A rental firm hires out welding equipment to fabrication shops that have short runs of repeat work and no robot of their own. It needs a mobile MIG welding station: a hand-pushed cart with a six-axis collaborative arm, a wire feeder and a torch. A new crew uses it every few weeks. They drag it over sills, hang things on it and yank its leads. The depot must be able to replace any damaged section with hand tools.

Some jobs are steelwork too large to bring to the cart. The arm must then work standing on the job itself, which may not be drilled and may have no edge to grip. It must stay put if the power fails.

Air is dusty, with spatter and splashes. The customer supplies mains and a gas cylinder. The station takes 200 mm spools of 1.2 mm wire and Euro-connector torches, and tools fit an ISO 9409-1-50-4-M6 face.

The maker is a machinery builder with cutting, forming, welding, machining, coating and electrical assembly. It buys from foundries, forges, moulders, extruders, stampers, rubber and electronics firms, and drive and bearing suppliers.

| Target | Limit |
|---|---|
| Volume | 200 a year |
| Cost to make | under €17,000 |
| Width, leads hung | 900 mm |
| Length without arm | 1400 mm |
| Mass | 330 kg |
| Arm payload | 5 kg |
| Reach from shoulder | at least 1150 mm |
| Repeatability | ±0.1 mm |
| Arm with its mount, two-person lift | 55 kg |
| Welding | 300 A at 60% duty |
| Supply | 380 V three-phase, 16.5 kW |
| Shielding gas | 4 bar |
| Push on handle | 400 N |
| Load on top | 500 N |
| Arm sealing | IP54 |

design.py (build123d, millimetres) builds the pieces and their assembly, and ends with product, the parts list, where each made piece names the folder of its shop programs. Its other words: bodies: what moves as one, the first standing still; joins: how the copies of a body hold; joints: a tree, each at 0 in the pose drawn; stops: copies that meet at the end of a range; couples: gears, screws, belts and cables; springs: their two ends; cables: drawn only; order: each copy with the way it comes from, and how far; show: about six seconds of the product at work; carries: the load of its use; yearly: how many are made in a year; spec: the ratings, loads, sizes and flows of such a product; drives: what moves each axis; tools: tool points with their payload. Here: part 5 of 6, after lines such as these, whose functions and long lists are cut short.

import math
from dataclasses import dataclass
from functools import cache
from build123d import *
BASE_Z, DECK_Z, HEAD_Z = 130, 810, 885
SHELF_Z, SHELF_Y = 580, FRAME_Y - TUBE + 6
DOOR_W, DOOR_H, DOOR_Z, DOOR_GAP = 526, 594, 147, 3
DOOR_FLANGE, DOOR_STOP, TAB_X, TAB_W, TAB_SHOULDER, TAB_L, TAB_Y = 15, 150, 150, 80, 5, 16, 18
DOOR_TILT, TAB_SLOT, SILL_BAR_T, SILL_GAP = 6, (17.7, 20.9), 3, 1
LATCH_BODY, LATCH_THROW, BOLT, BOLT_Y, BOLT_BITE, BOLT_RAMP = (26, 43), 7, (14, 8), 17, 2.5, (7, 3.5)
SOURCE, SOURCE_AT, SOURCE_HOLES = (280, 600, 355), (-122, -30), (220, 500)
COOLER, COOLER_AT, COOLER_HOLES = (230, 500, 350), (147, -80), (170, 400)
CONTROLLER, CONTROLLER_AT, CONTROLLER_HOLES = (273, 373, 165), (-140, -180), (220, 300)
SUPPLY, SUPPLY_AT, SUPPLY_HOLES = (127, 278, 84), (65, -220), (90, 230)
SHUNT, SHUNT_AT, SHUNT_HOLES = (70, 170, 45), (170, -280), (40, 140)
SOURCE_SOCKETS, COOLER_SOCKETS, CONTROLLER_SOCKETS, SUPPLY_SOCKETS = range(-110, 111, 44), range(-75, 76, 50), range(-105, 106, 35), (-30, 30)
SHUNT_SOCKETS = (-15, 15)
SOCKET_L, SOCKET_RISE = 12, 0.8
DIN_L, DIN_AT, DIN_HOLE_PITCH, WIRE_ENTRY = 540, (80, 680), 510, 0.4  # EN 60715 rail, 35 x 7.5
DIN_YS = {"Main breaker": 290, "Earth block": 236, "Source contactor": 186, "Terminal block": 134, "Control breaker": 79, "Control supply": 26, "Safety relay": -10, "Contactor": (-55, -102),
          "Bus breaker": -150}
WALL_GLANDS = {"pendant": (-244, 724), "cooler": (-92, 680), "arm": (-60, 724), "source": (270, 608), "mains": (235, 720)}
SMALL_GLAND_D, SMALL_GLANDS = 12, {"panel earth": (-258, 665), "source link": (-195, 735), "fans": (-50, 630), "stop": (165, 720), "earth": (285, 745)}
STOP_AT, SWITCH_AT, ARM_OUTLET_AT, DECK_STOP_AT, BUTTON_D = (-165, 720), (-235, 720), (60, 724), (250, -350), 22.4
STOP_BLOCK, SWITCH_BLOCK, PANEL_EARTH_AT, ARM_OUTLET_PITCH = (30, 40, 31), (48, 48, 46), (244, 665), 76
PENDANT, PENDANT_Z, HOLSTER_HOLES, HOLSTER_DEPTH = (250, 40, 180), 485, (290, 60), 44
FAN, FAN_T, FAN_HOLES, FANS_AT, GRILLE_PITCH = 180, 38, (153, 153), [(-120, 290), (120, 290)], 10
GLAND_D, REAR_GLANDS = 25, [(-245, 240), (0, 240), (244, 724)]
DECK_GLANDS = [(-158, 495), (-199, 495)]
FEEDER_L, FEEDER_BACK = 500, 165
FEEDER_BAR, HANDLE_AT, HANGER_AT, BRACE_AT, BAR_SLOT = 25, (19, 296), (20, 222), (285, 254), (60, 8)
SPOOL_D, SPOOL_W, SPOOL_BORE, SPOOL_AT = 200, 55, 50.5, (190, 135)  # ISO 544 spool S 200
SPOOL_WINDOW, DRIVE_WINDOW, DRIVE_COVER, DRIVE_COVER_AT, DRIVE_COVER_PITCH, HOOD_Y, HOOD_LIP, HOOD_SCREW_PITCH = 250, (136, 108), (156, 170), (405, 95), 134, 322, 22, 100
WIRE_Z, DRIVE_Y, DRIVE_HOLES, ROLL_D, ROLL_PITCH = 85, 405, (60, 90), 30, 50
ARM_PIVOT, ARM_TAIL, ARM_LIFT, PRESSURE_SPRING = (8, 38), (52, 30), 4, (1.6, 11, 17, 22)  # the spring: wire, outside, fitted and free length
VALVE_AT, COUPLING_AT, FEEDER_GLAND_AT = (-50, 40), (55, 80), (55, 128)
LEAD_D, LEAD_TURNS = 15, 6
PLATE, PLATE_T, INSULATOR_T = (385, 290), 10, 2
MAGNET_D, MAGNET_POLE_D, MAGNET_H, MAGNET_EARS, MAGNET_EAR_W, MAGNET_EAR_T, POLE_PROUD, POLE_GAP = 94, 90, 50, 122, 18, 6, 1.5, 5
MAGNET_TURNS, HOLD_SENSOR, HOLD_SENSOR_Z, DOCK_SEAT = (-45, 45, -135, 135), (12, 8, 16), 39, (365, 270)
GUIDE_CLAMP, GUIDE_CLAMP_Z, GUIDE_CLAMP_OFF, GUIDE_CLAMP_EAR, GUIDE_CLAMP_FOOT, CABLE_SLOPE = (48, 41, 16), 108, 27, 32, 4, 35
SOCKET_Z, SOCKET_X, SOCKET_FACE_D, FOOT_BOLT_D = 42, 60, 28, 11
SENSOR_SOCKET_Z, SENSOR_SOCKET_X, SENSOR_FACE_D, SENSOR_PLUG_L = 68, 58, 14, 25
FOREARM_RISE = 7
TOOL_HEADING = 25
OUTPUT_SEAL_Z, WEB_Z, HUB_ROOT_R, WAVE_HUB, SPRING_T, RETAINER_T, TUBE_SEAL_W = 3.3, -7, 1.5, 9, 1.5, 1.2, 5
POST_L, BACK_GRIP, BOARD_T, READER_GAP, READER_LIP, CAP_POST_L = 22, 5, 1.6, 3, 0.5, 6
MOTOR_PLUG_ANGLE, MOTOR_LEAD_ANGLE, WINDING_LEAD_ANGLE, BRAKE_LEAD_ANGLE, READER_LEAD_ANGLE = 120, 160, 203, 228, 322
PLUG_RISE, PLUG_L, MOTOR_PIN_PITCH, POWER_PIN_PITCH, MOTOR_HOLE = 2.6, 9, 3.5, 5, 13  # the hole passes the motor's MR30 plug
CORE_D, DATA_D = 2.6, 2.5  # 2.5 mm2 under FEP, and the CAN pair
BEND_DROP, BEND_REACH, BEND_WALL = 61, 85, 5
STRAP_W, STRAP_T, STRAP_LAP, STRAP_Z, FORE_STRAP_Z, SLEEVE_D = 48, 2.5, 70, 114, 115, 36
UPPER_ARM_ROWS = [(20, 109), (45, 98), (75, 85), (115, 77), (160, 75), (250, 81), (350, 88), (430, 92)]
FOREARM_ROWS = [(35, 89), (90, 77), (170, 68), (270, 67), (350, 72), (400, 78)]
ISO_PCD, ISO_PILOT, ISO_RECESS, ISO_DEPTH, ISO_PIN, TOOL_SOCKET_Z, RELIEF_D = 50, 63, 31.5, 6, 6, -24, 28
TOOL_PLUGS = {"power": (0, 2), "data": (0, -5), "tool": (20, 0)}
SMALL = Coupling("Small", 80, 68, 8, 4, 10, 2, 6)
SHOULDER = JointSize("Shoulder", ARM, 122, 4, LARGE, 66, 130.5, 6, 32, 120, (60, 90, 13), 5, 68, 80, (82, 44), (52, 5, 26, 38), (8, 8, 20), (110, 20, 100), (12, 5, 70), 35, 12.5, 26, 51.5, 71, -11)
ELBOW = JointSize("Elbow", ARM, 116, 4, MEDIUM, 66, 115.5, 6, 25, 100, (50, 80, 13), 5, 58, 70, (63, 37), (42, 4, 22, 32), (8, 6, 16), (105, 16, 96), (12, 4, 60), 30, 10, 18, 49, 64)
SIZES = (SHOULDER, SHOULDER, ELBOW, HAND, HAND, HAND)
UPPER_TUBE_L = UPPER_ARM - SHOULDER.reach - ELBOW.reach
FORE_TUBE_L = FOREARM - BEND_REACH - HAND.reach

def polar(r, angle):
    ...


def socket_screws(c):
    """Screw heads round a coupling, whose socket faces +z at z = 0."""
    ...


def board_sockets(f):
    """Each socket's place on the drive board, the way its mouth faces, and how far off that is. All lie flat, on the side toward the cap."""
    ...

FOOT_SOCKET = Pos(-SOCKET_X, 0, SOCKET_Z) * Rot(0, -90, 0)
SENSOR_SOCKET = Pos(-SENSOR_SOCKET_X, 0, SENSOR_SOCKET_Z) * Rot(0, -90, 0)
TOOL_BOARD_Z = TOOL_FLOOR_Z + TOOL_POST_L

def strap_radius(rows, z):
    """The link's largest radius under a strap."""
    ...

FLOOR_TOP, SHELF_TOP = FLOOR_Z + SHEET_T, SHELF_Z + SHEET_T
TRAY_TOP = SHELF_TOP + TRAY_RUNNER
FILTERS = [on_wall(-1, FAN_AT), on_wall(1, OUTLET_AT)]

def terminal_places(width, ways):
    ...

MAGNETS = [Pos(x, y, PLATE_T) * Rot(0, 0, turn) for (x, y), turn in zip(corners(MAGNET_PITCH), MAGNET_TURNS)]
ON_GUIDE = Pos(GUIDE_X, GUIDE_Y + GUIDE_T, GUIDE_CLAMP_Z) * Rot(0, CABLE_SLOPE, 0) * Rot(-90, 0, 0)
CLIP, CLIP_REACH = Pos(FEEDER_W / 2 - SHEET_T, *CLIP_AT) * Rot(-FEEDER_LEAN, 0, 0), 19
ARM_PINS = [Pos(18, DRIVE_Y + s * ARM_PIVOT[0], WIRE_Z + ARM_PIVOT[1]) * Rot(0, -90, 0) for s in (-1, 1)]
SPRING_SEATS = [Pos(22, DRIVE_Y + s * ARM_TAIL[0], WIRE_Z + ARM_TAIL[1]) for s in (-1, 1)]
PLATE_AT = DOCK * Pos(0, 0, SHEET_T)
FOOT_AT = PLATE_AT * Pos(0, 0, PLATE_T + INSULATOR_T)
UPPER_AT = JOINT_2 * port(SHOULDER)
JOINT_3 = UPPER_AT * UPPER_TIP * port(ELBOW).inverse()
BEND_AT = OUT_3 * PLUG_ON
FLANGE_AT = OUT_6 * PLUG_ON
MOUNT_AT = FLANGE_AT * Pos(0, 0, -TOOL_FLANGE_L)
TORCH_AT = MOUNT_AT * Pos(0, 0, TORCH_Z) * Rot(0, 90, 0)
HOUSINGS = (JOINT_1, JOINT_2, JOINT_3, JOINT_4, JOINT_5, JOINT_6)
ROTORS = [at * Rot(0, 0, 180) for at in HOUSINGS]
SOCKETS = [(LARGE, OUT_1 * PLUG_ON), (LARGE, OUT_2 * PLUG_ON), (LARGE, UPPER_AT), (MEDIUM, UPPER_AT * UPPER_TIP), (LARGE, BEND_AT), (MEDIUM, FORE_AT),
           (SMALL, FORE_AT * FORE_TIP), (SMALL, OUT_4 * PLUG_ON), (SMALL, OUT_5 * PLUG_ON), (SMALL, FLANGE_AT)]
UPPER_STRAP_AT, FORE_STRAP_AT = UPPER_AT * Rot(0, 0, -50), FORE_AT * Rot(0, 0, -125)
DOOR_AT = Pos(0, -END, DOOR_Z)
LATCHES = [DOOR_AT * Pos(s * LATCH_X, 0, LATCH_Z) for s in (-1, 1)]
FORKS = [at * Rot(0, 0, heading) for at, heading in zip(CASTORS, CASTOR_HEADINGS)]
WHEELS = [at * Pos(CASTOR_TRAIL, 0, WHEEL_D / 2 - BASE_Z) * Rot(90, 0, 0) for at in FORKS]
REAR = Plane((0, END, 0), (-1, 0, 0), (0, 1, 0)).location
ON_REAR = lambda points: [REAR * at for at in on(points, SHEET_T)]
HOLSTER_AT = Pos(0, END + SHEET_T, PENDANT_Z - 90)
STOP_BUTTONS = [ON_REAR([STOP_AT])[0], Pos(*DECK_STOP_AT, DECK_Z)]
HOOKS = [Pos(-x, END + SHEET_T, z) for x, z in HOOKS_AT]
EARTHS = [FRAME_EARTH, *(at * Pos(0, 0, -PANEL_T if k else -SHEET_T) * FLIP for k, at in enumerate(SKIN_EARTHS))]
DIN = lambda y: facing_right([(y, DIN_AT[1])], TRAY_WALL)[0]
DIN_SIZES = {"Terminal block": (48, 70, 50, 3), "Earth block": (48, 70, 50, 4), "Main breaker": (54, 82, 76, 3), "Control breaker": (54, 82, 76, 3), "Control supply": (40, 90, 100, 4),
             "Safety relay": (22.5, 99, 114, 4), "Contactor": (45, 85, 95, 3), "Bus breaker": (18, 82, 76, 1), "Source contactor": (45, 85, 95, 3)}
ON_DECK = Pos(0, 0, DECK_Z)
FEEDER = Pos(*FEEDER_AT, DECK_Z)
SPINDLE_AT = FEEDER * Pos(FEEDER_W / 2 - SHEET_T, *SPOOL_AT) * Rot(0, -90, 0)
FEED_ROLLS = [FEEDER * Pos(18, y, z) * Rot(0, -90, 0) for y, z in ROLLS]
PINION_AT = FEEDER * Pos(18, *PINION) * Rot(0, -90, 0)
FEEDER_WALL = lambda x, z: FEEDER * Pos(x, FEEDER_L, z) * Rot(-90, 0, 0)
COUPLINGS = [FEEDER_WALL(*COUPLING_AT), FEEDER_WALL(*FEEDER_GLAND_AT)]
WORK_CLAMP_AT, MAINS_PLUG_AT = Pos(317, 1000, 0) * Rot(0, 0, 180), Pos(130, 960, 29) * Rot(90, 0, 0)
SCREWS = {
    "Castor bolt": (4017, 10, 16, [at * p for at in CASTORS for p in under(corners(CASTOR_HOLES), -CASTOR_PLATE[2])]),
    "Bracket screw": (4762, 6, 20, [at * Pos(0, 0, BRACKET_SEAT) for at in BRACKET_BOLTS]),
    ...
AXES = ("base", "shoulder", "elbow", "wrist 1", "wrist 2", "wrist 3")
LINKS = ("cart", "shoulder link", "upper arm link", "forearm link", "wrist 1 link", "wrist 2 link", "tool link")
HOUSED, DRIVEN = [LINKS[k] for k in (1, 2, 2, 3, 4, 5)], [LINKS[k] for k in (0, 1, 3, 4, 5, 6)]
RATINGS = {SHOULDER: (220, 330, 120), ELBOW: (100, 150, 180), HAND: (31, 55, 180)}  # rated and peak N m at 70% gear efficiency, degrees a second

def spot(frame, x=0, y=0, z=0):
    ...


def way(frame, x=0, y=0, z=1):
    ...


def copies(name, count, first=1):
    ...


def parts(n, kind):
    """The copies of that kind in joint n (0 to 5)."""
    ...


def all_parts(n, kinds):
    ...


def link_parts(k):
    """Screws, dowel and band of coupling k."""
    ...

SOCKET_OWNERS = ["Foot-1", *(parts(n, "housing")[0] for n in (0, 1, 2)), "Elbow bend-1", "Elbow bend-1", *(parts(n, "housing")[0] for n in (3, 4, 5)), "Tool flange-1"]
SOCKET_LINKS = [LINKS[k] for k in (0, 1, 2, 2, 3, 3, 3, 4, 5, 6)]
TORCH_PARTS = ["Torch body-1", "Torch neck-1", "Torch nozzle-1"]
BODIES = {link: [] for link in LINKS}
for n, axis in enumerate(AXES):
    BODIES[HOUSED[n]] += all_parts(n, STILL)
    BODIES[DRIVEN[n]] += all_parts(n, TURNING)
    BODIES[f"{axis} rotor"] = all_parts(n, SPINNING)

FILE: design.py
for k, link in enumerate(SOCKET_LINKS):
    BODIES[link] += [*link_parts(k)[0], *link_parts(k)[1:]]
BODIES["upper arm link"] += ["Upper arm-1", "Upper strap-1"]
BODIES["forearm link"] += ["Elbow bend-1", "Forearm-1", "Forearm strap-1"]
BODIES["tool link"] += ["Tool flange-1", "Tool socket-1", "Torch holder-1", "Holder dowel-1", "Torch clamp-1", "Torch pin-1", *copies("Torch bush", 2), *TORCH_PARTS,
                        *copies("Holder screw", 4), *copies("Clamp screw", 4), "Tool board-1", *copies("Tool board post", 3), *copies("Tool board screw", 3)]
BODIES |= {f"castor {k}": [f"Castor fork-{k}"] for k in range(1, 5)} | {f"wheel {k}": [f"Castor wheel-{k}", f"Castor tyre-{k}"] for k in range(1, 5)}
BODIES |= {f"latch {k}": [f"Latch bolt-{k}"] for k in (1, 2)} | {f"roll {k}": [f"Feed roll-{k}"] for k in range(1, 5)}
BODIES |= {"door": ["Door-1", *copies("Latch body", 2)], "spool": ["Spool hub-1", "Wire spool-1", "Spool nut-1"], "pinion": ["Feed pinion-1"],
           "inlet arm": ["Inlet pressure arm-1"], "outlet arm": ["Outlet pressure arm-1"]}


# ================================================================ joins and joints
def welds(copy, *others):
    return [[copy, other, "weld"] for other in others]


CLINCHED = {"Deck-1": copies("Clinch nut", 6), "Side panel-1": copies("Clinch nut", 4, 7), "Side panel-2": copies("Clinch nut", 4, 11), "Feeder left side-1": copies("Clinch nut", 2, 15)}
DOCK_PINS = ["Plate pin-1", "Flattened pin-1"]
RAIL_DEVICES = [*(f"{name}-1" for name in DIN_SIZES), "Contactor-2"]
# Welds are MIG fillets and stitches; glue is retaining compound, epoxy on the stators and rotors, and the gap pads' own adhesive.
JOINS = [
    *(w for k in (1, 2, 3) for w in welds(f"Cross rail-{k}", "Long rail-1", "Long rail-2")), *(w for k in (4, 5, 6, 7) for w in welds(f"Cross rail-{k}", "Long rail-3", "Long rail-4")),
    *(w for k, (side, end) in enumerate(((2, 1), (1, 1), (2, 3), (1, 3)), 1)
      for w in welds(f"Upright-{k}", f"Long rail-{side}", f"Long rail-{side + 2}", f"Shelf rail-{side}") + welds(f"Castor pad-{k}", f"Long rail-{side}", f"Cross rail-{end}")),
    *(w for k in range(4) for w in welds(f"Long rail-{k + 1}", *copies("Rail cap", 2, 2 * k + 1))),
    *welds("Floor-1", "Long rail-1", "Long rail-2"), *welds("Shelf-1", "Shelf rail-1", "Shelf rail-2", "Cross rail-4", "Cross rail-7"), *welds("Arm pad-1", "Cross rail-6", "Cross rail-7", "Long rail-3"),
    *welds("Right post-1", "Long rail-1", "Long rail-3"), *welds("Left post-1", "Long rail-2", "Long rail-4"),
    *welds("Rear post-1", "Long rail-2", "Long rail-4"), *welds("Rear post-2", "Long rail-1", "Long rail-3"),
    *(w for name in ("Sill-1", "Lintel-1", "Fascia-1", "Head cap-1") for w in welds(name, "Right post-1", "Left post-1")),
    *welds("Sill bar-1", "Sill-1"), *welds("Door keeper-1", "Lintel-1"), *welds("Fascia-1", "Lintel-1", "Head cap-1"), *welds("Deck-1", "Long rail-3", "Long rail-4", "Rear post-1", "Rear post-2", "Head cap-1"),
    *(w for side in ("right", "left") for w in welds(f"Feeder {side} side-1", "Feeder base-1", *copies("Feeder bar", 3))),
    *welds("Bar doubler-1", "Right post-1"), *welds("Bar doubler-2", "Left post-1"), *welds("Shelf-1", "Tray stop-1", *copies("Tray lug", 2)),
    *welds("Rear sill-1", *copies("Rear post", 2)), *welds("Deck-1", "Dock seat-1", "Arm pad-1"), ["Guide stud-1", "Cable guide-1", "press"],
    *([nut, sheet, "press"] for sheet, nuts in CLINCHED.items() for nut in nuts), *([stud, "Feeder base-1", "press"] for stud in copies("Drive stud", 4)),
    *([pin, "Arm pad-1", "press"] for pin in DOCK_PINS), *([pin, "Base plate-1", "glue"] for pin in copies("Foot pin", 2)),
    *([unit, "Shelf-1", "snap"] for unit in ("Filter fan-1", "Outlet filter-1")), ["Long lead plug-1", "Plug clip-1", "clamp"],
    *([f"Latch body-{k}", "Door-1", "snap"] for k in (1, 2)), ["Pendant-1", "Pendant holster-1", "rests"],
    *([device, "DIN rail-1", "snap"] for device in RAIL_DEVICES),
    *([link_parts(k)[1], owner, "glue" if SOCKETS[k][0] is SMALL else "press"] for k, owner in enumerate(SOCKET_OWNERS)),
    *([link_parts(k)[2], owner, "press"] for k, owner in enumerate(SOCKET_OWNERS)),  # the bands are stretched on by hand and grip by their own tension
    ["Holder dowel-1", "Tool flange-1", "press"], ["Torch pin-1", "Torch holder-1", "glue"],
    ["Upper strap-1", "Upper arm-1", "tie"], ["Forearm strap-1", "Forearm-1", "tie"],  # closed by hook and loop
]
# Each range is the joint's own; the controller keeps the arm clear of the cart and itself, and holds the wrists to half a turn each way while the torch cable is on.
# Each drive board keeps its zero and its count of turns in flash; the brakes hold the joints while the power is off.
JOINTS, COUPLES, DRIVES = [], [], []
for n, (axis, j, frame) in enumerate(zip(AXES, SIZES, HOUSINGS)):
    one = lambda kind: parts(n, kind)[0]
    JOINS += [[one(a), one(b), how] for a, b, how in (
        ("stator", "housing", "glue"), ("rotor", "rotor shaft", "glue"), ("wave generator", "rotor shaft", "press"), ("output encoder ring", "output tube", "glue"),
        ("tube seal", "wave generator", "press"), ("rotor seal", "end shield", "press"), ("output seal", "bearing cap", "press"), ("tube bearing outer ring", "encoder reader", "press"),
        ("spline dowel", "gear spacer", "press"), ("spacer dowel", "gear spacer", "press"))]
    JOINS += [[ring_, one("rotor shaft"), "press"] for ring_ in parts(n, "bearing inner ring")]
    JOINS += [[pad, one("heat block"), "glue"] for pad in all_parts(n, ("long gap pad", "short gap pad"))]
    bent = 90 - FOREARM_RISE
    JOINTS += [{"name": axis, "type": "hinge", "on": LINKS[n], "moves": LINKS[n + 1], "at": spot(frame), "axis": way(frame), "range": [bent - 160, bent + 160] if j is ELBOW else [-360, 360]},
               {"name": f"{axis} rotor", "type": "hinge", "on": HOUSED[n], "moves": f"{axis} rotor", "at": spot(frame, z=j.stack_z), "axis": way(frame)}]
    COUPLES.append({"follows": f"{axis} rotor", "drive": axis, "ratio": j.ratio if n < 2 else -j.ratio, "between": [one("wave generator"), one("flexspline")], "unit": True})
    DRIVES.append({"joint": axis, "by": [one("stator"), one("rotor")], **dict(zip(("rated", "peak", "speed"), RATINGS[j])), "brake": True})
for joint in JOINTS[4:6]:  # the elbow and its rotor count from the other side
    joint["axis"] = way(JOINT_3, z=-1)
PRESSURE_ARMS, SPRINGS = ("inlet arm", "outlet arm"), []
for k, (arm, side, pivot, seat) in enumerate(zip(PRESSURE_ARMS, (-1, 1), ARM_PINS, SPRING_SEATS), 1):
    JOINTS.append({"name": arm, "type": "hinge", "on": "cart", "moves": arm, "at": spot(FEEDER * pivot, z=-4), "axis": [side, 0, 0], "range": [0, ARM_LIFT]})
    SPRINGS.append({"copy": f"Pressure spring-{k}", "from": [arm, spot(FEEDER * seat)], "to": ["cart", spot(FEEDER * seat, z=PRESSURE_SPRING[2])]})
for k, (fork, wheel, roll) in enumerate(zip(FORKS, WHEELS, FEED_ROLLS), 1):
    JOINTS += [{"name": f"castor {k}", "type": "hinge", "on": "cart", "moves": f"castor {k}", "at": spot(fork, z=-13), "axis": [0, 0, 1], "holds_by": [f"Castor fork-{k}", f"Castor plate-{k}"]},
               {"name": f"wheel {k}", "type": "hinge", "on": f"castor {k}", "moves": f"wheel {k}", "at": spot(wheel), "axis": way(wheel), "holds_by": [f"Castor wheel-{k}", f"Castor fork-{k}"]},
               {"name": f"roll {k}", "type": "hinge", "on": "cart" if k < 3 else PRESSURE_ARMS[k - 3], "moves": f"roll {k}", "at": spot(roll, z=12), "axis": way(roll)}]
    COUPLES.append({"follows": f"roll {k}", "drive": "wire feed" if k < 3 else f"roll {k - 2}", "ratio": -0.75 if k < 3 else -1, "between": [f"Feed roll-{k}", "Feed pinion-1" if k < 3 else f"Feed roll-{k - 2}"], "unit": True})
# The door has no hinge: it tips on its two tabs and lifts out
DOOR_PIVOT = {"at": spot(DOOR_AT, 0, TAB_Y, -DOOR_GAP), "axis": [1, 0, 0]}
JOINTS.append({"name": "door", "type": "hinge", "on": "cart", "moves": "door", **DOOR_PIVOT, "range": [0, DOOR_TILT], "after": {"latch 1": LATCH_THROW, "latch 2": LATCH_THROW},
               "lifts_off": True, "holds_by": ["Latch bolt-1", "Door keeper-1"]})
JOINTS += [{"name": f"latch {k}", "type": "slide", "on": "door", "moves": f"latch {k}", "at": spot(at, y=6), "axis": [0, 0, -1], "range": [0, LATCH_THROW], "holds_by": [f"Latch bolt-{k}", f"Latch body-{k}"]}
           for k, at in enumerate(LATCHES, 1)]
JOINTS += [{"name": "spool", "type": "hinge", "on": "cart", "moves": "spool", "at": spot(SPINDLE_AT, z=60), "axis": way(SPINDLE_AT), "holds_by": ["Spool hub-1", "Spool spindle-1"]},
           {"name": "wire feed", "type": "hinge", "on": "cart", "moves": "pinion", "at": spot(PINION_AT), "axis": way(PINION_AT)}]
DRIVES.append({"joint": "wire feed", "by": ["Wire drive-1", "Feed pinion-1"], "rated": 1.8, "peak": 4, "speed": 1700})
STOPS = [{"joint": f"latch {k}", "at": at, "between": [f"Latch bolt-{k}", f"Latch body-{k}"]} for k in (1, 2) for at in (0, LATCH_THROW)]
STOPS += [{"joint": "door", "at": 0, "between": ["Door-1", "Door keeper-1"]}, {"joint": "door", "at": DOOR_TILT, "between": ["Door-1", "Sill bar-1"]}]
STOPS += [{"joint": arm, "at": at, "between": [*BODIES[arm], "Wire drive-1"]} for arm in PRESSURE_ARMS for at in (0, ARM_LIFT)]


# ================================================================ order of assembly
def put(names, side=(0, 0, 1), travel=60, **more):
    return {"put": [names] if isinstance(names, str) else list(names), "from": list(side), "travel": travel, **more}


def each(names, side=(0, 0, 1), travel=60):
    return [put(name, side, travel) for name in names]


def group(name, first, *steps):
    return {"group": name, "steps": [{"put": [first] if isinstance(first, str) else first}, *steps]}


def driven(names, places, travel):
    """Screws, one step for those that point the same way."""
    ways = {}
    for name, at in zip(names, places):
        ways.setdefault(tuple(way(at)), []).append(name)
    return [put(names, side, travel) for side, names in ways.items()]


def fasten(name, travel=None):
    *_, length, places = SCREWS[name]
    return driven(copies(name, len(places)), places, travel or length + 3)


def reach_in(names, *path):
    return {"put": names, "path": [list(move) for move in path]}


def earth_point(k):
    """The screw goes through its panel from outside; washer, lug and nut follow inside."""
    at = EARTHS[k - 1]
    return [put(f"Earth screw-{k}", way(at, z=-1), 15), *each([f"Earth washer-{k}", f"Earth lug-{k}", f"Earth nut-{k - 1}"], way(at), 15)]


def castor_bolts(k):
    """Each bolt comes up beside the fork."""
    for name, at in zip(copies("Castor bolt", 4, 4 * k + 1), SCREWS["Castor bolt"][3][4 * k:]):
        x, y, _ = (FORKS[k].inverse() * at).position
        outward = way(FORKS[k], x, 0, 0) if abs(y) < 10 else way(FORKS[k], 0, y, 0)
        yield reach_in([name], (0, 0, -16.5), [round(80 * v, 1) for v in outward], (0, 0, -130))


def joint_module(n):
    """The arm's screws take medium thread locker where they hold metal; those of the caps go in dry. The two splines are meshed in the open, and go over the wave generator while the rotor is turned; so are their screws drawn up."""
    frame, axis = HOUSINGS[n], AXES[n]
    rear, front, of = way(frame), way(frame, z=-1), lambda *kinds: all_parts(n, kinds)
    bearings = list(zip(parts(n, "bearing outer ring"), parts(n, "bearing inner ring")))
    cooling = [put(of(kind), rear, 40) for kind in ("heat block", "block screw", "long gap pad", "short gap pad") if of(kind)]
    return [
        group(f"{axis} shield", of("end shield"), put(of("rotor seal"), front, 10), put(bearings[0], rear, 15), put(of("retaining ring"), rear, 10)),
        group(f"{axis} rotor", of("rotor shaft"), put(of("rotor"), front, 70), put(bearings[1], rear, 40), put(f"@{axis} shield", front, 45),
              put(of("wave generator"), front, 35), put(of("circlip"), front, 15), put(of("tube seal"), front, 10)),
        group(f"{axis} bearing", of("bearing cap"), put(of("output seal"), front, 10), put(of("roller outer ring", "roller inner ring"), rear, 20), put(of("cap shim"), rear, 10),
              put(of("O-ring"), front, 10)),
        group(f"{axis} spacer", of("gear spacer"), put(of("spacer dowel"), front, 10), put(of("spline dowel"), rear, 10)),
        group(f"{axis} output", of("output flange"), put(of("bearing shim"), rear, 25), put(f"@{axis} bearing", rear, 30), put(of("clamp disc"), rear, 15), put(f"@{axis} spacer", rear, 15),
              put(of("flexspline"), rear, 55), put(of("boss screw"), rear, 65), put(of("circular spline"), rear, 30)),
        group(f"{axis} tube", of("output tube"), put(of("output encoder ring"), rear, 15)),
        group(f"{axis} reader", of("encoder reader"), put(of("tube bearing outer ring", "tube bearing inner ring"), rear, 10)),
        group(f"{axis} joint", of("housing"), put(of("stator"), front, 115), put(f"@{axis} rotor", front, 145), put(f"@{axis} output", front, 75), put(of("gear screw"), rear, 135),
              put(of("wave spring"), rear, 35), put(of("brake", "brake disc"), rear, 40), put(of("brake screw"), rear, 35), put(of("motor encoder ring"), rear, 20),
              put(of("set screw"), way(ROTORS[n], 1, 0, 0), 45), put(f"@{axis} tube", rear, 145), put(of("board post"), rear, 35), *cooling,
              put(f"@{axis} reader", rear, 20), put(of("drive board"), rear, 20), put(of("cap post"), rear, 20)),
    ]


def close_joint(n):
    """The cap goes on last, when the links are coupled and the bus is plugged in."""
    return [put(parts(n, kind), way(HOUSINGS[n]), travel) for kind, travel in (("cap gasket", 55), ("cap", 45), ("cap screw", 15))]


def plug_together(k, comes, outward):
    """Coupling k: the next link goes on, then the screws, then the band is stretched over them."""
    (c, frame), (screw_names, _, band) = SOCKETS[k], link_parts(k)
    return [put(comes, way(frame, z=outward), 25), *driven(screw_names, [frame * at for at in socket_screws(c)], 40), {"put": [band], "in_place": "opened"}]


def dowelled(name, first, *ks):
    return group(name, first, *(put(link_parts(k)[1], way(SOCKETS[k][1]), 10) for k in ks))


def pin(k):
    return put(link_parts(k)[1], way(SOCKETS[k][1]), 10)


LEFT, RIGHT, FRONT, BACK, BELOW = (-1, 0, 0), (1, 0, 0), (0, -1, 0), (0, 1, 0), (0, 0, -1)
TOOL_OUT = way(MOUNT_AT, z=-1)
ORDER = [
    {"put": ["Long rail-1"]}, put(copies("Cross rail", 3)), put("Long rail-2", LEFT), put(copies("Castor pad", 4), BELOW), put("Floor-1"), put(copies("Upright", 4)),

    put("Shelf rail-1", RIGHT), put("Shelf rail-2", LEFT), put("Shelf-1", travel=220), put(["Tray stop-1", *copies("Tray lug", 2)], travel=220),
    put(copies("Long rail", 2, 3)), put(copies("Cross rail", 4, 4)), put("Arm pad-1"),
    put([f"Rail cap-{k}" for k in (1, 4, 5, 8)], FRONT, 10), put([f"Rail cap-{k}" for k in (2, 3, 6, 7)], BACK, 10),
    group("sill", "Sill-1", put("Sill bar-1", BELOW, 20)), put("@sill", FRONT, 70), put("Rear sill-1", BACK, 70),
    group("right post", "Right post-1", put("Bar doubler-1", BACK, 20)), put("@right post", FRONT, 120),
    group("left post", "Left post-1", put("Bar doubler-2", BACK, 20)), put("@left post", FRONT, 120), put(copies("Rear post", 2), BACK, 120),
    group("lintel", "Lintel-1", put("Door keeper-1", BELOW, 20)), put("@lintel", FRONT, 70), put("Fascia-1", FRONT, 70), put("Head cap-1", travel=90),
    group("deck", "Deck-1", put(CLINCHED["Deck-1"], BELOW, 10)), put("@deck", travel=90), put("Dock seat-1", travel=90), put(DOCK_PINS, travel=25),
    *(put([f"Castor {part}-{k}" for part in ("plate", "fork", "wheel", "tyre")], BELOW, 20) for k in range(1, 5)), *(step for k in range(4) for step in castor_bolts(k)),
    group("push bar", "Push bar-1", put("Bar bracket-1", RIGHT, 30), put("Bar bracket-2", LEFT, 30), *fasten("Bar set screw")), put("@push bar", FRONT), *fasten("Bracket screw"),
    reach_in(["Filter fan-1"], (0, -55, 0), (0, 0, -200), (0, -80, 0)), put("Outlet filter-1", BACK, 110),
    reach_in([*copies("Gland", len(WALL_GLANDS), 6), *copies("Small gland", len(SMALL_GLANDS))], (0, -300, 0), (660, 0, 0)),
    *(reach_in([f"{nut}-{k}" for k, (x, _) in enumerate(glands.values(), first) if side * x > 0], (0, 30, 0), (-40 * side, 0, 0), (0, 80, 0))
      for nut, glands, first in (("Gland nut", WALL_GLANDS, 6), ("Small gland nut", SMALL_GLANDS, 1)) for side in (-1, 1)),
    put("Stop button-2"), reach_in(["Button nut-3"], (0, 0, -50), (140, 0, 0)), reach_in(["Stop contacts-2"], (0, 0, -40), (140, 0, 0)),
    group("controls", "Control tray-1", put(["Controller-1", "Drive supply-1", "Brake shunt-1"], travel=140), *fasten("Shelf screw"), put("DIN rail-1", RIGHT, 20), *fasten("Rail screw"),
          put(RAIL_DEVICES, RIGHT, 20)),
    put("@controls", RIGHT, 660), *fasten("Tray screw", 160), *each(["Earth washer-1", "Earth lug-1", "Earth screw-1"], RIGHT, 160),
    put(copies("Gland", 2)), reach_in(copies("Gland nut", 2), (0, 0, -60), (0, 100, 0)), put(["Welding source-1", "Water cooler-1"], FRONT, 830), *fasten("Floor screw"),
    group("rear panel", "Rear panel-1", put(["Stop button-1", "Main switch-1", *copies("Gland", 3, 3)], BACK, 70), put([*copies("Button nut", 2), *copies("Gland nut", 3, 3)], FRONT, 65),
          put(["Stop contacts-1", "Switch block-1", *copies("Exhaust fan", 2)], FRONT, 55), *fasten("Fan screw"), *earth_point(2),
          put(["Pendant holster-1", "Arm outlet-1", *copies("Lead hook", 2)], BACK), *fasten("Holster screw"), *fasten("Hook screw")),
    put("@rear panel", BACK, 80), *fasten("Rear screw"), put("Pendant-1", travel=100),
    group("door", "Door-1", put(copies("Latch body", 2), FRONT, 20)), reach_in(["@door"], (0, -1.1, 16), (0, -120, 0)) | {"turn": DOOR_PIVOT | {"angle": 4}},
    reach_in(copies("Latch bolt", 2), (0, 0, -6), (0, 28, 0), (0, 0, -230), (0, 97, 0), (-600, 0, 0)),
    *(step for k, out, inward in ((1, RIGHT, LEFT), (2, LEFT, RIGHT)) for step in (
        group(f"side {k}", f"Side panel-{k}", put(CLINCHED[f"Side panel-{k}"], inward, 10), *earth_point(k + 2)), put(f"@side {k}", out),
        group(f"cover {k}", f"Service cover-{k}", *earth_point(k + 4)), put(f"@cover {k}", out))),
    *fasten("Side screw"), *fasten("Cover screw"), put(["Work clamp-1", "Mains plug-1"]),
    group("feeder side", "Feeder left side-1", put(CLINCHED["Feeder left side-1"], RIGHT, 10)),
    group("hood", "Feeder hood-1", put("Inlet insulator-1", FRONT, 20), *fasten("Inlet screw")),
    group("feeder", "Feeder base-1", put(copies("Drive stud", 4), BELOW, 20), put("Feeder right side-1", RIGHT), put(copies("Feeder bar", 3), LEFT), put("@feeder side", LEFT),
          put("Gas valve-1", FRONT, 40), put(["Torch socket-1", "Current coupling-1", "Control coupling-1", "Valve nut-1"], BACK, 45), put(["Torch socket nut-1", *copies("Coupling nut", 2)], FRONT, 40),
          put("Lead plug-1", LEFT), *fasten("Plug screw"), put(copies("Plug nut", 2), RIGHT, 10), put("Plug clip-1", LEFT, 200), *fasten("Clip screw"), put("Long lead plug-1", way(CLIP), 200),
          reach_in(["Wire drive-1", "Feed pinion-1", *copies("Feed roll", 4), "Inlet pressure arm-1", "Outlet pressure arm-1", *copies("Pressure spring", 2)], (0, 0, 16), (0, -8, 0), (0, 0, 310)),
          put(copies("Drive nut", 4), travel=300), put("@hood", travel=280), *fasten("Hood screw"), put("Drive cover-1", LEFT), *fasten("Drive cover screw")),
    put("@feeder"), *fasten("Feeder screw", 330),
    put(["Spool spindle-1", "Spool hub-1"], LEFT, 180), *fasten("Spindle bolt"), put("Wire spool-1", LEFT, 130), put("Spool nut-1", LEFT, 70),
    group("magnetic base", "Base plate-1", put(copies("Bow handle", 2)), *fasten("Handle screw"), put(copies("Switchable magnet", 4)), *fasten("Magnet screw"), put(copies("Foot pin", 2), travel=25)),
    group("guide", "Cable guide-1", put("Guide stud-1", FRONT, 20), *each(["Guide clamp-1", "Guide nut-1"], BACK, 20)), put("@guide"), *fasten("Guide screw"),
    put("@magnetic base"), *fasten("Plate bolt"), put("Base insulator-1", travel=70),
    group("foot", "Foot-1", pin(0), put(["Arm socket-1", "Sensor socket-1"], LEFT, 15)), put("@foot", travel=70), put(copies("Insulating bush", 4), travel=20), put(copies("Foot washer", 4), travel=20), *fasten("Foot bolt"),
    *joint_module(0), *plug_together(0, "@base joint", 1), pin(1), *joint_module(1),
    group("upper arm", "@shoulder joint", pin(2), *plug_together(2, "Upper arm-1", 1)), *plug_together(1, "@upper arm", 1),
    *joint_module(2), dowelled("elbow", "@elbow joint", 3), *plug_together(3, "@elbow", -1), dowelled("bend", "Elbow bend-1", 4, 5), *plug_together(4, "@bend", -1), *plug_together(5, "Forearm-1", 1),
    *(step for n in (3, 4, 5) for step in (*joint_module(n), dowelled(AXES[n], f"@{AXES[n]} joint", n + 3), *plug_together(n + 3, f"@{AXES[n]}", -1))),
    group("flange", "Tool flange-1", pin(9), put("Holder dowel-1", TOOL_OUT, 12), put(copies("Tool board post", 3), way(FLANGE_AT), 45), put("Tool board-1", way(FLANGE_AT), 35),
          *fasten("Tool board screw", 35), put("Tool socket-1", way(FLANGE_AT, 1, 0, 0), 10)),
    *plug_together(9, "@flange", -1), *(step for n in range(6) for step in close_joint(n)),
    group("holder", "Torch holder-1", put("Torch pin-1", TOOL_OUT, 40)), put("@holder", TOOL_OUT, 15), *fasten("Holder screw"),
    put("Torch bush-1", TOOL_OUT, 40), put(TORCH_PARTS, TOOL_OUT, 40), put("Torch bush-2", TOOL_OUT, 30),
    put("Torch clamp-1", TOOL_OUT, 40), *fasten("Clamp screw"), {"put": ["Upper strap-1", "Forearm strap-1"], "in_place": "wound"},
]


# ================================================================ cables
def run(d, finish, *marks):
    """A cable in straight runs from mark to mark, bent to a little over three diameters. A mark is a point of the cart, or a body and a point."""
    marks = [(m[0], Vector(*m[1])) if isinstance(m[0], str) else ("cart", Vector(*m)) for m in marks]
    ways = [(b - a).normalized() for (_, a), (_, b) in zip(marks, marks[1:])]
    through, r = [(*marks[0], ways[0])], 3.3 * d
    for (body, corner), a, b in zip(marks[1:], ways, ways[1:]):
        half = math.radians(a.get_angle(b)) / 2
        if half < 0.15:
            through.append((body, corner, a + b))
        else:
            crown = corner + (b - a).normalized() * (r / math.cos(half) - r)
            through += [(body, corner - a * (r * math.tan(half)), a), (body, crown, a + b), (body, corner + b * (r * math.tan(half)), b)]
    through.append((*marks[-1], ways[-1]))
    return {"d": d, "finish": finish, "through": [[body, [round(v, 2) for v in at], [round(v, 4) for v in to.normalized()]] for body, at, to in through]}


def draped(d, finish, marks):
    return {"d": d, "finish": finish, "through": [[m[0], list(m[1])] if isinstance(m[0], str) else ["cart", list(m)] for m in marks]}


# The arm's bus: two loose cores for 48 V (0 and 1) and a data pair (2), through each output tube and each housing's channel.
# They lie slack and untied, each with its spare length in the link, so that they wind round one another as a joint turns
TWISTS = (0, 0, 90 - FOREARM_RISE, -90 - FOREARM_RISE, -90 - TOOL_HEADING, 0)
BUS_LEADS = ((CORE_D, "red rubber"), (CORE_D, "black rubber"), (DATA_D, "#6b4fa0 rubber"))
IN_TUBE = [polar(0.62 * CORE_D, angle) for angle in (30, 150, 270)]
MOUTH_TURN = 90  # at the tube's mouth the bundle is turned, so that red meets plus and black meets minus in the socket


def on_board(n, at, rise):
    return HOUSED[n], spot(HOUSINGS[n] * SIZES[n].board, *at, -rise)


def into_socket(n, name, side, lead_in, rise=PLUG_RISE):
    """The last straight run of a lead to a socket on joint n's board."""
    (x, y), angle, mouth = board_sockets(SIZES[n].family)[name]
    return [on_board(n, tuple((Pos(x, y) * Rot(0, 0, angle) * Pos(mouth + out, side)).position)[:2], rise) for out in (*lead_in, 0)]


def through_tube(n, k, end=WEB_Z):
    """From its socket on joint n's board down the tube and out of the flange."""
    j, frame, (x, y) = SIZES[n], HOUSINGS[n], IN_TUBE[k]
    socket = into_socket(n, "tube data", 0, ()) if k == 2 else into_socket(n, "tube power", (k - 0.5) * POWER_PIN_PITCH, ())
    mouth = (HOUSED[n], spot(frame * Rot(0, 0, MOUTH_TURN), x, -y, j.board_z + BOARD_T + PLUG_RISE))
    twisting = [(body, spot(frame * Rot(0, 0, (1 - share) * MOUTH_TURN + share * TWISTS[n]), x, -y, (1 - share) * j.wall_z + share * end))
                for body, share in ((HOUSED[n], 0), (DRIVEN[n], 0.5), (DRIVEN[n], 1))]
    return [*socket, mouth, *twisting]


def through_channel(n, k):
    """From joint n's side port up its channel and through the board's notch to its socket."""
    j, (x, y) = SIZES[n], IN_TUBE[k]
    socket = into_socket(n, "channel data", 0, (5,)) if k == 2 else into_socket(n, "channel power", (k - 0.5) * POWER_PIN_PITCH, (6,))
    return [(HOUSED[n], spot(HOUSINGS[n], j.channel_x + 0.2 + x, y, max(j.port_z, j.slot_z + (12 if j is SHOULDER else 5.5)) + x)), on_board(n, (j.channel_x + 0.2 + x, -y), PLUG_RISE + 1.5), *socket]


def bus(k):
    (d, finish), (x, y) = BUS_LEADS[k], IN_TUBE[k]
    in_foot = [spot(FOOT_AT, along, y, SOCKET_Z + x) for along in (-x, 7 - SOCKET_X)]
    in_upper_arm = [("upper arm link", spot(UPPER_AT, *at)) for at in ((-x, y, 0), (20 if k == 2 else -8 * x, 0, UPPER_TUBE_L / 2), (-x, -y, UPPER_TUBE_L))]
    in_bend = [("forearm link", spot(BEND_AT, along, y, -x - BEND_DROP)) for along in (-x, BEND_REACH + FORE_TUBE_L)]
    plug, side = (TOOL_PLUGS["data"], 0) if k == 2 else (TOOL_PLUGS["power"], (0.5 - k) * POWER_PIN_PITCH)
    in_flange = ("tool link", spot(FLANGE_AT, plug[0] + side, plug[1], TOOL_BOARD_Z + BOARD_T + 4))
    return [
        run(d, finish, *through_tube(0, k), *in_foot),
        run(d, finish, *through_tube(1, k, 0), *through_channel(0, k)),
        run(d, finish, *reversed(through_channel(1, k)), *in_upper_arm, *through_channel(2, k)),
        run(d, finish, *through_tube(2, k), *in_bend, *through_channel(3, k)),
        *(run(d, finish, *through_tube(n, k), *through_channel(n + 1, k)) for n in (3, 4)),
        run(d, finish, *through_tube(5, k), in_flange),
    ]


def joint_leads(n):
    """Motor, thermistor, brake and encoder leads: up through the notches in the board's rim to their sockets."""
    j, f = SIZES[n], SIZES[n].family
    rim, top = f.board[0] / 2, j.board_z + BOARD_T
    lead = lambda angle, r, side, z: on_board(n, tuple((Rot(0, 0, angle) * Pos(r, side)).position)[:2], z - top)
    past_brake, step = f.brake[0] / 2 + f.phase_d, f.phase_d + 0.2
    phases = [[*(lead(MOTOR_LEAD_ANGLE, past_brake, k * step, z) for z in (j.wall_z - 1, j.back_z + 5)),
               *(lead(MOTOR_LEAD_ANGLE, rim - 1.5, k * step, z) for z in (j.board_z - 4 * f.phase_d, top + PLUG_RISE)), *into_socket(n, "motor", k * MOTOR_PIN_PITCH, ())] for k in (-1, 0, 1)]
    coil = [[*(lead(BRAKE_LEAD_ANGLE, r, side, z) for r, z in ((f.brake[0] / 2, j.back_z + 9), (rim - 1, j.back_z + 9), (rim - 1, top + 2))), *into_socket(n, "brake", side, (), 2)] for side in (-0.6, 0.6)]
    reader = [*(lead(READER_LEAD_ANGLE, r, 0, z) for r, z in ((f.reader_r, j.reader_z + 0.5), (rim - 1, j.reader_z + 0.5), (rim - 1, top + 1.5))), *into_socket(n, "reader", 0, (), 1.5)]
    winding = [*(lead(MOTOR_LEAD_ANGLE, past_brake, 1.5 * step + 0.6, z) for z in (j.wall_z - 1, j.back_z + 9)), lead(WINDING_LEAD_ANGLE - 14, past_brake + 2, 0, j.back_z + 9),
               *(lead(WINDING_LEAD_ANGLE, rim - 1, 0, z) for z in (j.back_z + 9, top + 1.5)), *into_socket(n, "winding", 0, (), 1.5)]
    return [*(run(f.phase_d, "blue rubber", *marks) for marks in phases), *(run(1.1, "yellow rubber", *marks) for marks in coil), run(1, "white plastic", *reader), run(1, "grey plastic", *winding)]


def tool_lead():
    ends = ((TOOL_PLUGS["tool"][0] + 2.5, TOOL_BOARD_Z + BOARD_T + 2.2), (SMALL.outside / 2 - 6, TOOL_SOCKET_Z))
    return run(3, "grey rubber", *(("tool link", spot(FLANGE_AT, x, 0, z)) for x, z in ends))


def outlets(size, at, z, xs):
    return [(at[0] + x, at[1] + size[1] / 2 + SOCKET_L, z + SOCKET_RISE * size[2]) for x in xs]


def terminal(name, side, k, second=False):
    """Terminal k, counted toward the rear, on the bottom (-1) or top (1) of a rail device."""
    (w, depth, h, ways), y = DIN_SIZES[name], DIN_YS[name][second] if name == "Contactor" else DIN_YS[name]
    return tuple(spot(DIN(y), terminal_places(w, ways)[k], side * depth / 2, WIRE_ENTRY * h))


def moved(at, x=None, y=None, z=None):
    return tuple(old if new is None else new for old, new in zip(at, (x, y, z)))


def bridge(d, finish, a, b, z):
    """From one terminal to that height, across, and to another."""
    return run(d, finish, a, moved(a, z=z), moved(b, z=z), b)


def leave(d, finish, a, z, *marks):
    """From a terminal to that height, and on."""
    return run(d, finish, a, moved(a, z=z), *marks)


def through_wall(name, inside, outside):
    """A lead's straight way from the switchgear's bay through its gland in the shelf's rear wall."""
    x, z = (WALL_GLANDS | SMALL_GLANDS)[name]
    return (x, inside, z), (x, outside, z)


def coils(hook, d, turns, drop):
    """Corners of a lead that hangs in turns on a hook, from the panel outward."""
    x, y, z = hook.position
    r, top = 3.4 * d, z + 0.85 * d
    places = [(x + r, top - drop), (x - r, top - drop), (x - r, top), (x + r, top)]
    return [(places[k % 4][0], y + 8 + d / 2 + (d + 0.5) * k / 4, places[k % 4][1]) for k in range(4 * turns + 2)]


def cabinet_wiring():
    mains_in, robot_link, plus, minus, feeder_link, flow_in = outlets(SOURCE, SOURCE_AT, FLOOR_TOP, SOURCE_SOCKETS)
    flow_out, cooler_in, *water = outlets(COOLER, COOLER_AT, FLOOR_TOP, COOLER_SOCKETS)
    pendant, weld_link, logic_in, arm_out, safety, bus_in, dump = outlets(CONTROLLER, CONTROLLER_AT, TRAY_TOP, CONTROLLER_SOCKETS)
    supply_in, supply_out = outlets(SUPPLY, SUPPLY_AT, TRAY_TOP, SUPPLY_SOCKETS)
    shunt, discharge = outlets(SHUNT, SHUNT_AT, TRAY_TOP, SHUNT_SOCKETS)
    mains_gland, work_gland, pendant_gland = (spot(at) for at in ON_REAR(REAR_GLANDS))
    plus_gland, hose_gland = ((x, y, DECK_Z) for x, y in DECK_GLANDS)
    (stop, deck_stop), switch, outlet = (spot(at, z=-45) for at in STOP_BUTTONS), spot(ON_REAR([SWITCH_AT])[0], z=-60), ON_REAR([ARM_OUTLET_AT])[0]
    plug, clamp, arm, hood = spot(MAINS_PLUG_AT, z=160), spot(WORK_CLAMP_AT, 38, 192, 15), spot(FOOT_AT * FOOT_SOCKET, z=60), spot(outlet, 0, 36, 48)
    plus_in, control_in = (spot(at, z=50) for at in COUPLINGS)
    block, bond, breaker, branch, supply, relay, contactor, bus_breaker, cut_off = (lambda *where, name=name: terminal(name, *where) for name in DIN_SIZES)
    frame_earth, panel_earth, right_side, left_side, right_cover, left_cover = (spot(at, 14, 0, 10) for at in EARTHS)
    mains_end = (switch[0], 490, switch[2] - SWITCH_BLOCK[1] / 2)
    fans, filter_fan = [spot(REAR, x, z + FAN / 2, -FAN_T / 2) for x, z in FANS_AT], spot(FILTERS[0], 50, 50, -50)
    handset = spot(HOLSTER_AT, -PENDANT[0] / 2, PENDANT[1] / 2, 150)
    work_coils, pendant_coils = coils(HOOKS[0], 16, 4, 300), coils(HOOKS[1], 9, 5, 310)
    grey, black, red, signal, earth, yellow = "grey rubber", "black rubber", "red rubber", "#6b4fa0 rubber", "#9acd32 rubber", "yellow rubber"
    wall = lambda name, inside=380, outside=SHELF_Y + 15: through_wall(name, inside, outside)
    level = lambda at, name: moved(at, z=wall(name)[0][2])
    rising = lambda dx, dy, z1: [(hose_gland[0] + dx, hose_gland[1] + dy, z) for z in (DECK_Z - 20, DECK_Z + 40, z1)]
    tails = lambda dz: [spot(FEEDER_WALL(x, WIRE_Z + dz), z=out) for x, out in ((29, 140), (19, 75))]
    (_, to_source), (_, to_cooler), (_, to_link), (_, to_fans) = (wall(name, outside=y) for name, y in (("source", 490), ("cooler", 472), ("source link", 468), ("fans", 465)))
    return [
        run(16, black, plug, moved(plug, y=720), moved(mains_gland, y=630), moved(mains_gland, y=455), (switch[0], 490, 600), mains_end),
        leave(11, grey, breaker(1, 1), 759, (240, 345, 759), moved(switch, y=390), switch),
        bridge(11, grey, breaker(-1, 1), block(-1, 2), 590),
        bridge(11, grey, block(1, 0), cut_off(1, 2), 760),
        leave(11, grey, cut_off(-1, 1), 598, (268, 260, 598), *wall("source", 370, 490), moved(to_source, z=420), moved(mains_in, y=490, z=420), moved(mains_in, y=370), mains_in),
        bridge(11, grey, block(-1, 1), branch(-1, 0), 600),
        leave(9, grey, branch(1, 2), 755, (120, 160, 740), moved(to_cooler, y=290), to_cooler, moved(to_cooler, z=560), moved(cooler_in, y=472, z=560), moved(cooler_in, y=400), cooler_in),
        leave(7, grey, branch(1, 1), 746, moved(branch(1, 1), x=150, z=746), moved(supply_in, y=40), supply_in),
        bridge(6, grey, branch(1, 0), supply(1, 0), 748),
        leave(5, earth, bond(1, 3), 745, *wall("earth", 254, 490), (SMALL_GLANDS["earth"][0], 490, 680), moved(mains_end, x=mains_end[0] + 8, z=680)),
        leave(4, earth, bond(-1, 3), 625, (280, 254, 625), (280, 340, 625), moved(frame_earth, x=280, y=365), moved(frame_earth, x=280), frame_earth),
        *(leave(4, earth, bond(1, k), 740, moved(bond(1, k), x=195, z=740), moved(bond(1, k), x=195, z=marks[0][2]), moved(marks[0], y=bond(1, k)[1]), *marks)
          for k, marks in enumerate(([moved(left_cover, x=-315), left_cover], [moved(left_side, x=-315), left_side], [wall("panel earth")[0], panel_earth]))),
        *(leave(4, earth, bond(-1, k), 625, moved(bond(-1, k), x=x, z=625), (x, 150, 600), (x, lug[1] + 60, 600), moved(lug, x=x), lug) for k, (lug, x) in enumerate(((right_cover, 300), (right_side, 310)))),
        leave(5, red, supply(-1, 1), 616, moved(supply(-1, 1), x=170, z=616), (60, 125, 660), moved(logic_in, y=125), logic_in),
        bridge(4, red, supply(-1, 3), relay(-1, 3), 602),
        leave(5, grey, supply(-1, 0), 616, moved(supply(-1, 0), x=195, z=616), (195, -30, 690), (195, -290, filter_fan[2]), moved(filter_fan, y=-340), filter_fan),
        leave(5, grey, supply(-1, 2), 616, moved(supply(-1, 2), x=195, z=616), (60, 200, 605), (0, 270, 605), *wall("fans", 350, 465), moved(to_fans, z=460), moved(fans[1], z=440), fans[1]),
        bridge(5, grey, *(moved(at, x=at[0] + 20) for at in fans), 400),
        leave(9, red, bus_breaker(-1, 0), 608, moved(bus_breaker(-1, 0), x=170, z=608), (170, -15, 630), moved(supply_out, y=-15), supply_out),
        bridge(9, red, bus_breaker(1, 0), contactor(1, 2, True), 754),
        bridge(9, red, contactor(-1, 0, True), contactor(-1, 1), 604),
        leave(9, red, contactor(1, 1), 756, moved(contactor(1, 1), x=150, z=756), (20, 95, 750), moved(bus_in, y=95), bus_in),
        run(6, red, dump, moved(dump, y=50), moved(shunt, y=50, z=dump[2]), moved(shunt, y=-60, z=700), moved(shunt, y=-140), shunt),
        leave(4, red, contactor(-1, 1, True), 622, moved(contactor(-1, 1, True), x=discharge[0], z=622), moved(discharge, y=-160), discharge),
        bridge(3, signal, relay(-1, 0), contactor(-1, 2), 618), bridge(3, signal, relay(-1, 2), cut_off(-1, 0), 590),
        leave(3, signal, relay(-1, 1), 608, (280, -55, 615), moved(contactor(-1, 2, True), z=624), contactor(-1, 2, True)),
        leave(5, signal, relay(1, 0), 748, moved(relay(1, 0), x=170, z=748), (35, 140, 748), moved(safety, y=140), safety),
        leave(5, yellow, relay(1, 3), 748, moved(relay(1, 3), x=185, z=748), (185, 60, 720), *wall("stop", 200), stop),
        leave(5, yellow, relay(1, 1), 748, moved(relay(1, 1), x=300, z=748), (300, -300, 748), moved(deck_stop, z=745), deck_stop),
        run(9, black, pendant, moved(pendant, x=-270, y=170), *wall("pendant"), moved(pendant_gland, y=pendant_coils[-1][1]), *reversed(pendant_coils), moved(pendant_coils[0], z=handset[2]), handset),
        run(6, signal, weld_link, moved(weld_link, y=100), *wall("source link", 200, 468), moved(to_link, z=640), moved(robot_link, y=400), robot_link),
        run(12, black, arm_out, moved(arm_out, y=60), moved(arm_out, y=130, z=745), (WALL_GLANDS["arm"][0], 290, 745), *wall("arm", 370), spot(outlet)),
        run(12, black, hood, moved(hood, z=arm[2]), (arm[0] - 75, 450, arm[2]), moved(arm, x=arm[0] - 75), arm),
        run(16, red, plus, moved(plus, y=plus_gland[1]), moved(plus_gland, z=700), moved(plus_gland, z=plus_in[2]), plus_in),
        run(16, black, minus, moved(minus, y=380), moved(minus, y=380, z=work_gland[2] + 90), moved(work_gland, y=400), moved(work_gland, y=615),
            moved(work_coils[1], x=work_coils[1][0] - 30, y=600, z=300), moved(work_coils[1], z=430), *work_coils[2:-1], moved(work_coils[-2], y=640, z=clamp[2]), moved(clamp, y=730), clamp),
        *(run(8, colour, at, moved(at, y=y), (hose_gland[0] + dx, y, 520), (hose_gland[0] + dx, hose_gland[1] - 2, 620), *rising(dx, -2, DECK_Z + WIRE_Z + 1.2 * dx), *tails(1.2 * dx))
          for at, colour, dx, y in zip(water, ("blue rubber", "red rubber"), (4.1, -4.1), (425, 440))),
        run(5, signal, feeder_link, moved(feeder_link, y=505), (hose_gland[0], 505, 520), *rising(0, 5.5, control_in[2]), control_in),
        run(4, signal, flow_out, moved(flow_out, y=320), moved(flow_in, y=320), flow_in),
    ]


def hold_loop():
    """From the foot's sensor socket through the four magnets and back, and on inside the foot to the arm's socket."""
    tap = lambda k, rise: [spot(PLATE_AT * MAGNETS[k], 0, MAGNET_D / 2 + HOLD_SENSOR[1] + out, HOLD_SENSOR_Z + rise) for out in (0, 14)]
    past_foot = lambda side: [spot(PLATE_AT, x, side * 76, PLATE_T + HOLD_SENSOR_Z + 4) for x in (-45, 45)]
    plug = lambda side: [spot(FOOT_AT * SENSOR_SOCKET, 0, side * y, SENSOR_PLUG_L + out) for y, out in ((30, -10), (28, 18), (1.6, 18), (1.6, 0))]
    inside = [spot(FOOT_AT, x, 0, z) for x, z in ((7 - SENSOR_SOCKET_X, SENSOR_SOCKET_Z), (-35, SENSOR_SOCKET_Z), (-35, SOCKET_Z + 6), (7 - SOCKET_X, SOCKET_Z + 6))]
    leads = ([*tap(0, -4), *plug(-1)], [*tap(0, 4), *past_foot(-1), *reversed(tap(1, 4))], [*tap(1, -4), *reversed(tap(3, -4))], [*tap(2, 4), *past_foot(1), *reversed(tap(3, 4))], [*tap(2, -4), *plug(1)], inside)
    return [run(3, "yellow rubber", *marks) for marks in leads]


def feeder_wiring():
    """Welding wire, gas hose, sleeved current strap and the leads of motor and valve"""
    inside = lambda *points: [spot(FEEDER, *p) for p in points]
    (cx, cz), (gx, gz), (vx, vz), wall = COUPLING_AT, FEEDER_GLAND_AT, VALVE_AT, FEEDER_L - 10
    return [
        run(1.2, "copper", *inside((0, SPOOL_AT[0] + 30, SPOOL_AT[1] - 83), (0, HOOD_Y - 22, WIRE_Z), (0, FEEDER_L - 35, WIRE_Z))),
        run(5, "blue rubber", *inside((vx, FEEDER_L - 52, vz), (vx, FEEDER_L - 72, vz), (vx, FEEDER_L - 72, WIRE_Z), (vx, FEEDER_L - 24, WIRE_Z), (-4, FEEDER_L - 24, WIRE_Z))),
        run(10, "red rubber", *inside((cx - 5, wall - 16, cz), (4, wall - 16, WIRE_Z))),
        *(run(2.5, colour, *inside((gx + 3, wall, gz + dz), (gx + 3, DRIVE_Y + 40, gz + dz))) for colour, dz in (("red rubber", 2), ("black rubber", -2))),
        *(run(2, colour, *inside((gx - 5, wall, gz + d), (gx - 5, wall - 12, gz + d), (vx - d, wall - 12, gz + d), (vx - d, wall - 12, vz + 34))) for colour, d in (("red rubber", 2), ("black rubber", -2))),
    ]


def coiled_lead():
    """The arm's long lead, which takes the short one's place when the magnetic base is set on the work. It hangs in turns on the feeder, with both plugs parked."""
    y, r, marks = HANGER_AT[0], 46, [(-28, -53, 198), (-6, -50, 186), (14, -46, 152), (36, -42, 104)]
    for k in range(LEAD_TURNS):
        low, high = 60 - 20 * k, 62 - 15.5 * k
        lower = [(low - 4 * s, y - polar(r, 45 * s)[0], 58 - polar(r, 45 * s)[1]) for s in range(5)]
        upper = [(high - s, y + polar(r, 45 * s)[0], 200 + polar(r, 45 * s)[1]) for s in range(5)]
        marks += lower + upper
    marks += [(-58, y - r, 130), (-65, y - r, 66), (-66, y - 32, 28), (-66, y + 4, 13), (-60, 68, 13), (-25, 104, 14), (28, 104, 20), (60, 94, 62), *(spot(CLIP, -CLIP_REACH, 0, z) for z in (-60, -35))]
    return draped(LEAD_D, "#565a63 rubber", [spot(FEEDER, *p) for p in marks])


def torch_cable():
    """From the feeder round the cart, across the door, through the guide's clamp, up the arm and over the elbow. Base and shoulder draw their slack from the length round the cart;
    past the forearm's strap 1200 of it hang in a loop, which gives the wrists their turns."""
    start, r = spot(FEEDER_WALL(0, WIRE_Z), z=95), SLEEVE_D / 2
    round_cart = [start, (-215, 350, 895), (-236, 465, 884), (-296, 562, 826), (-366, 528, 745), (-376, 400, 695), (-372, 100, 660), (-371, -200, 680), (-372, -400, 673), (-374, -475, 635), (-341, -532, 587),
                  (-243, -548, 540), (-147, -548, 518), (-35, -548, 514), (78, -548, 527), (173, -548, 557), (252, -548, 597), (316, -545, 645), (364, -505, 695), (380, -440, 770),
                  (376, -330, 812), (374, -140, 820), (362, -15, 838), (328, 64, 869), *(spot(ON_DECK * ON_GUIDE, x, 0, GUIDE_CLAMP_OFF) for x in (12, -12))]
    to_arm = [(192, 125, 968), ("shoulder link", (140, 190, 1007)), ("upper arm link", (98, 262, 1054)), ("upper arm link", (72, 298, 1104))]
    in_strap = lambda body, at, rows, z: [(body, spot(at, strap_radius(rows, z) + r, 0, z + s * STRAP_W / 2)) for s in (-1, 1)]
    up_arm = [("upper arm link", at) for at in ((56, 308, 1254), (67, 300, 1351), (80, 290, 1447), (88, 282, 1560), (91, 294, 1636), (96, 350, 1678))]
    over_elbow = ("forearm link", spot(FORE_STRAP_AT, 64, 0, 20))
    sag = [("forearm link", (93, 690, 1676)), ("forearm link", (84, 805, 1642)), ("wrist 1 link", (98, 929, 1590)), ("wrist 1 link", (112, 1060, 1555))]
    bow, heading = 3.2 * SLEEVE_D, TORCH_AT * Pos(0, 0, 110) * Rot(0, 0, TOOL_HEADING)
    loop = [("wrist 2 link" if k > 4 else "tool link", spot(heading, bow - polar(bow, 45 * k)[0], -1.4 * k * k, polar(bow, 45 * k)[1])) for k in range(6, -1, -1)]
    return draped(SLEEVE_D, "#202226 fabric", [*round_cart, *to_arm, *in_strap("upper arm link", UPPER_STRAP_AT, UPPER_ARM_ROWS, STRAP_Z), *up_arm, over_elbow,
                                              *in_strap("forearm link", FORE_STRAP_AT, FOREARM_ROWS, FORE_STRAP_Z), *sag, *loop, ("tool link", spot(TORCH_AT, z=100))])
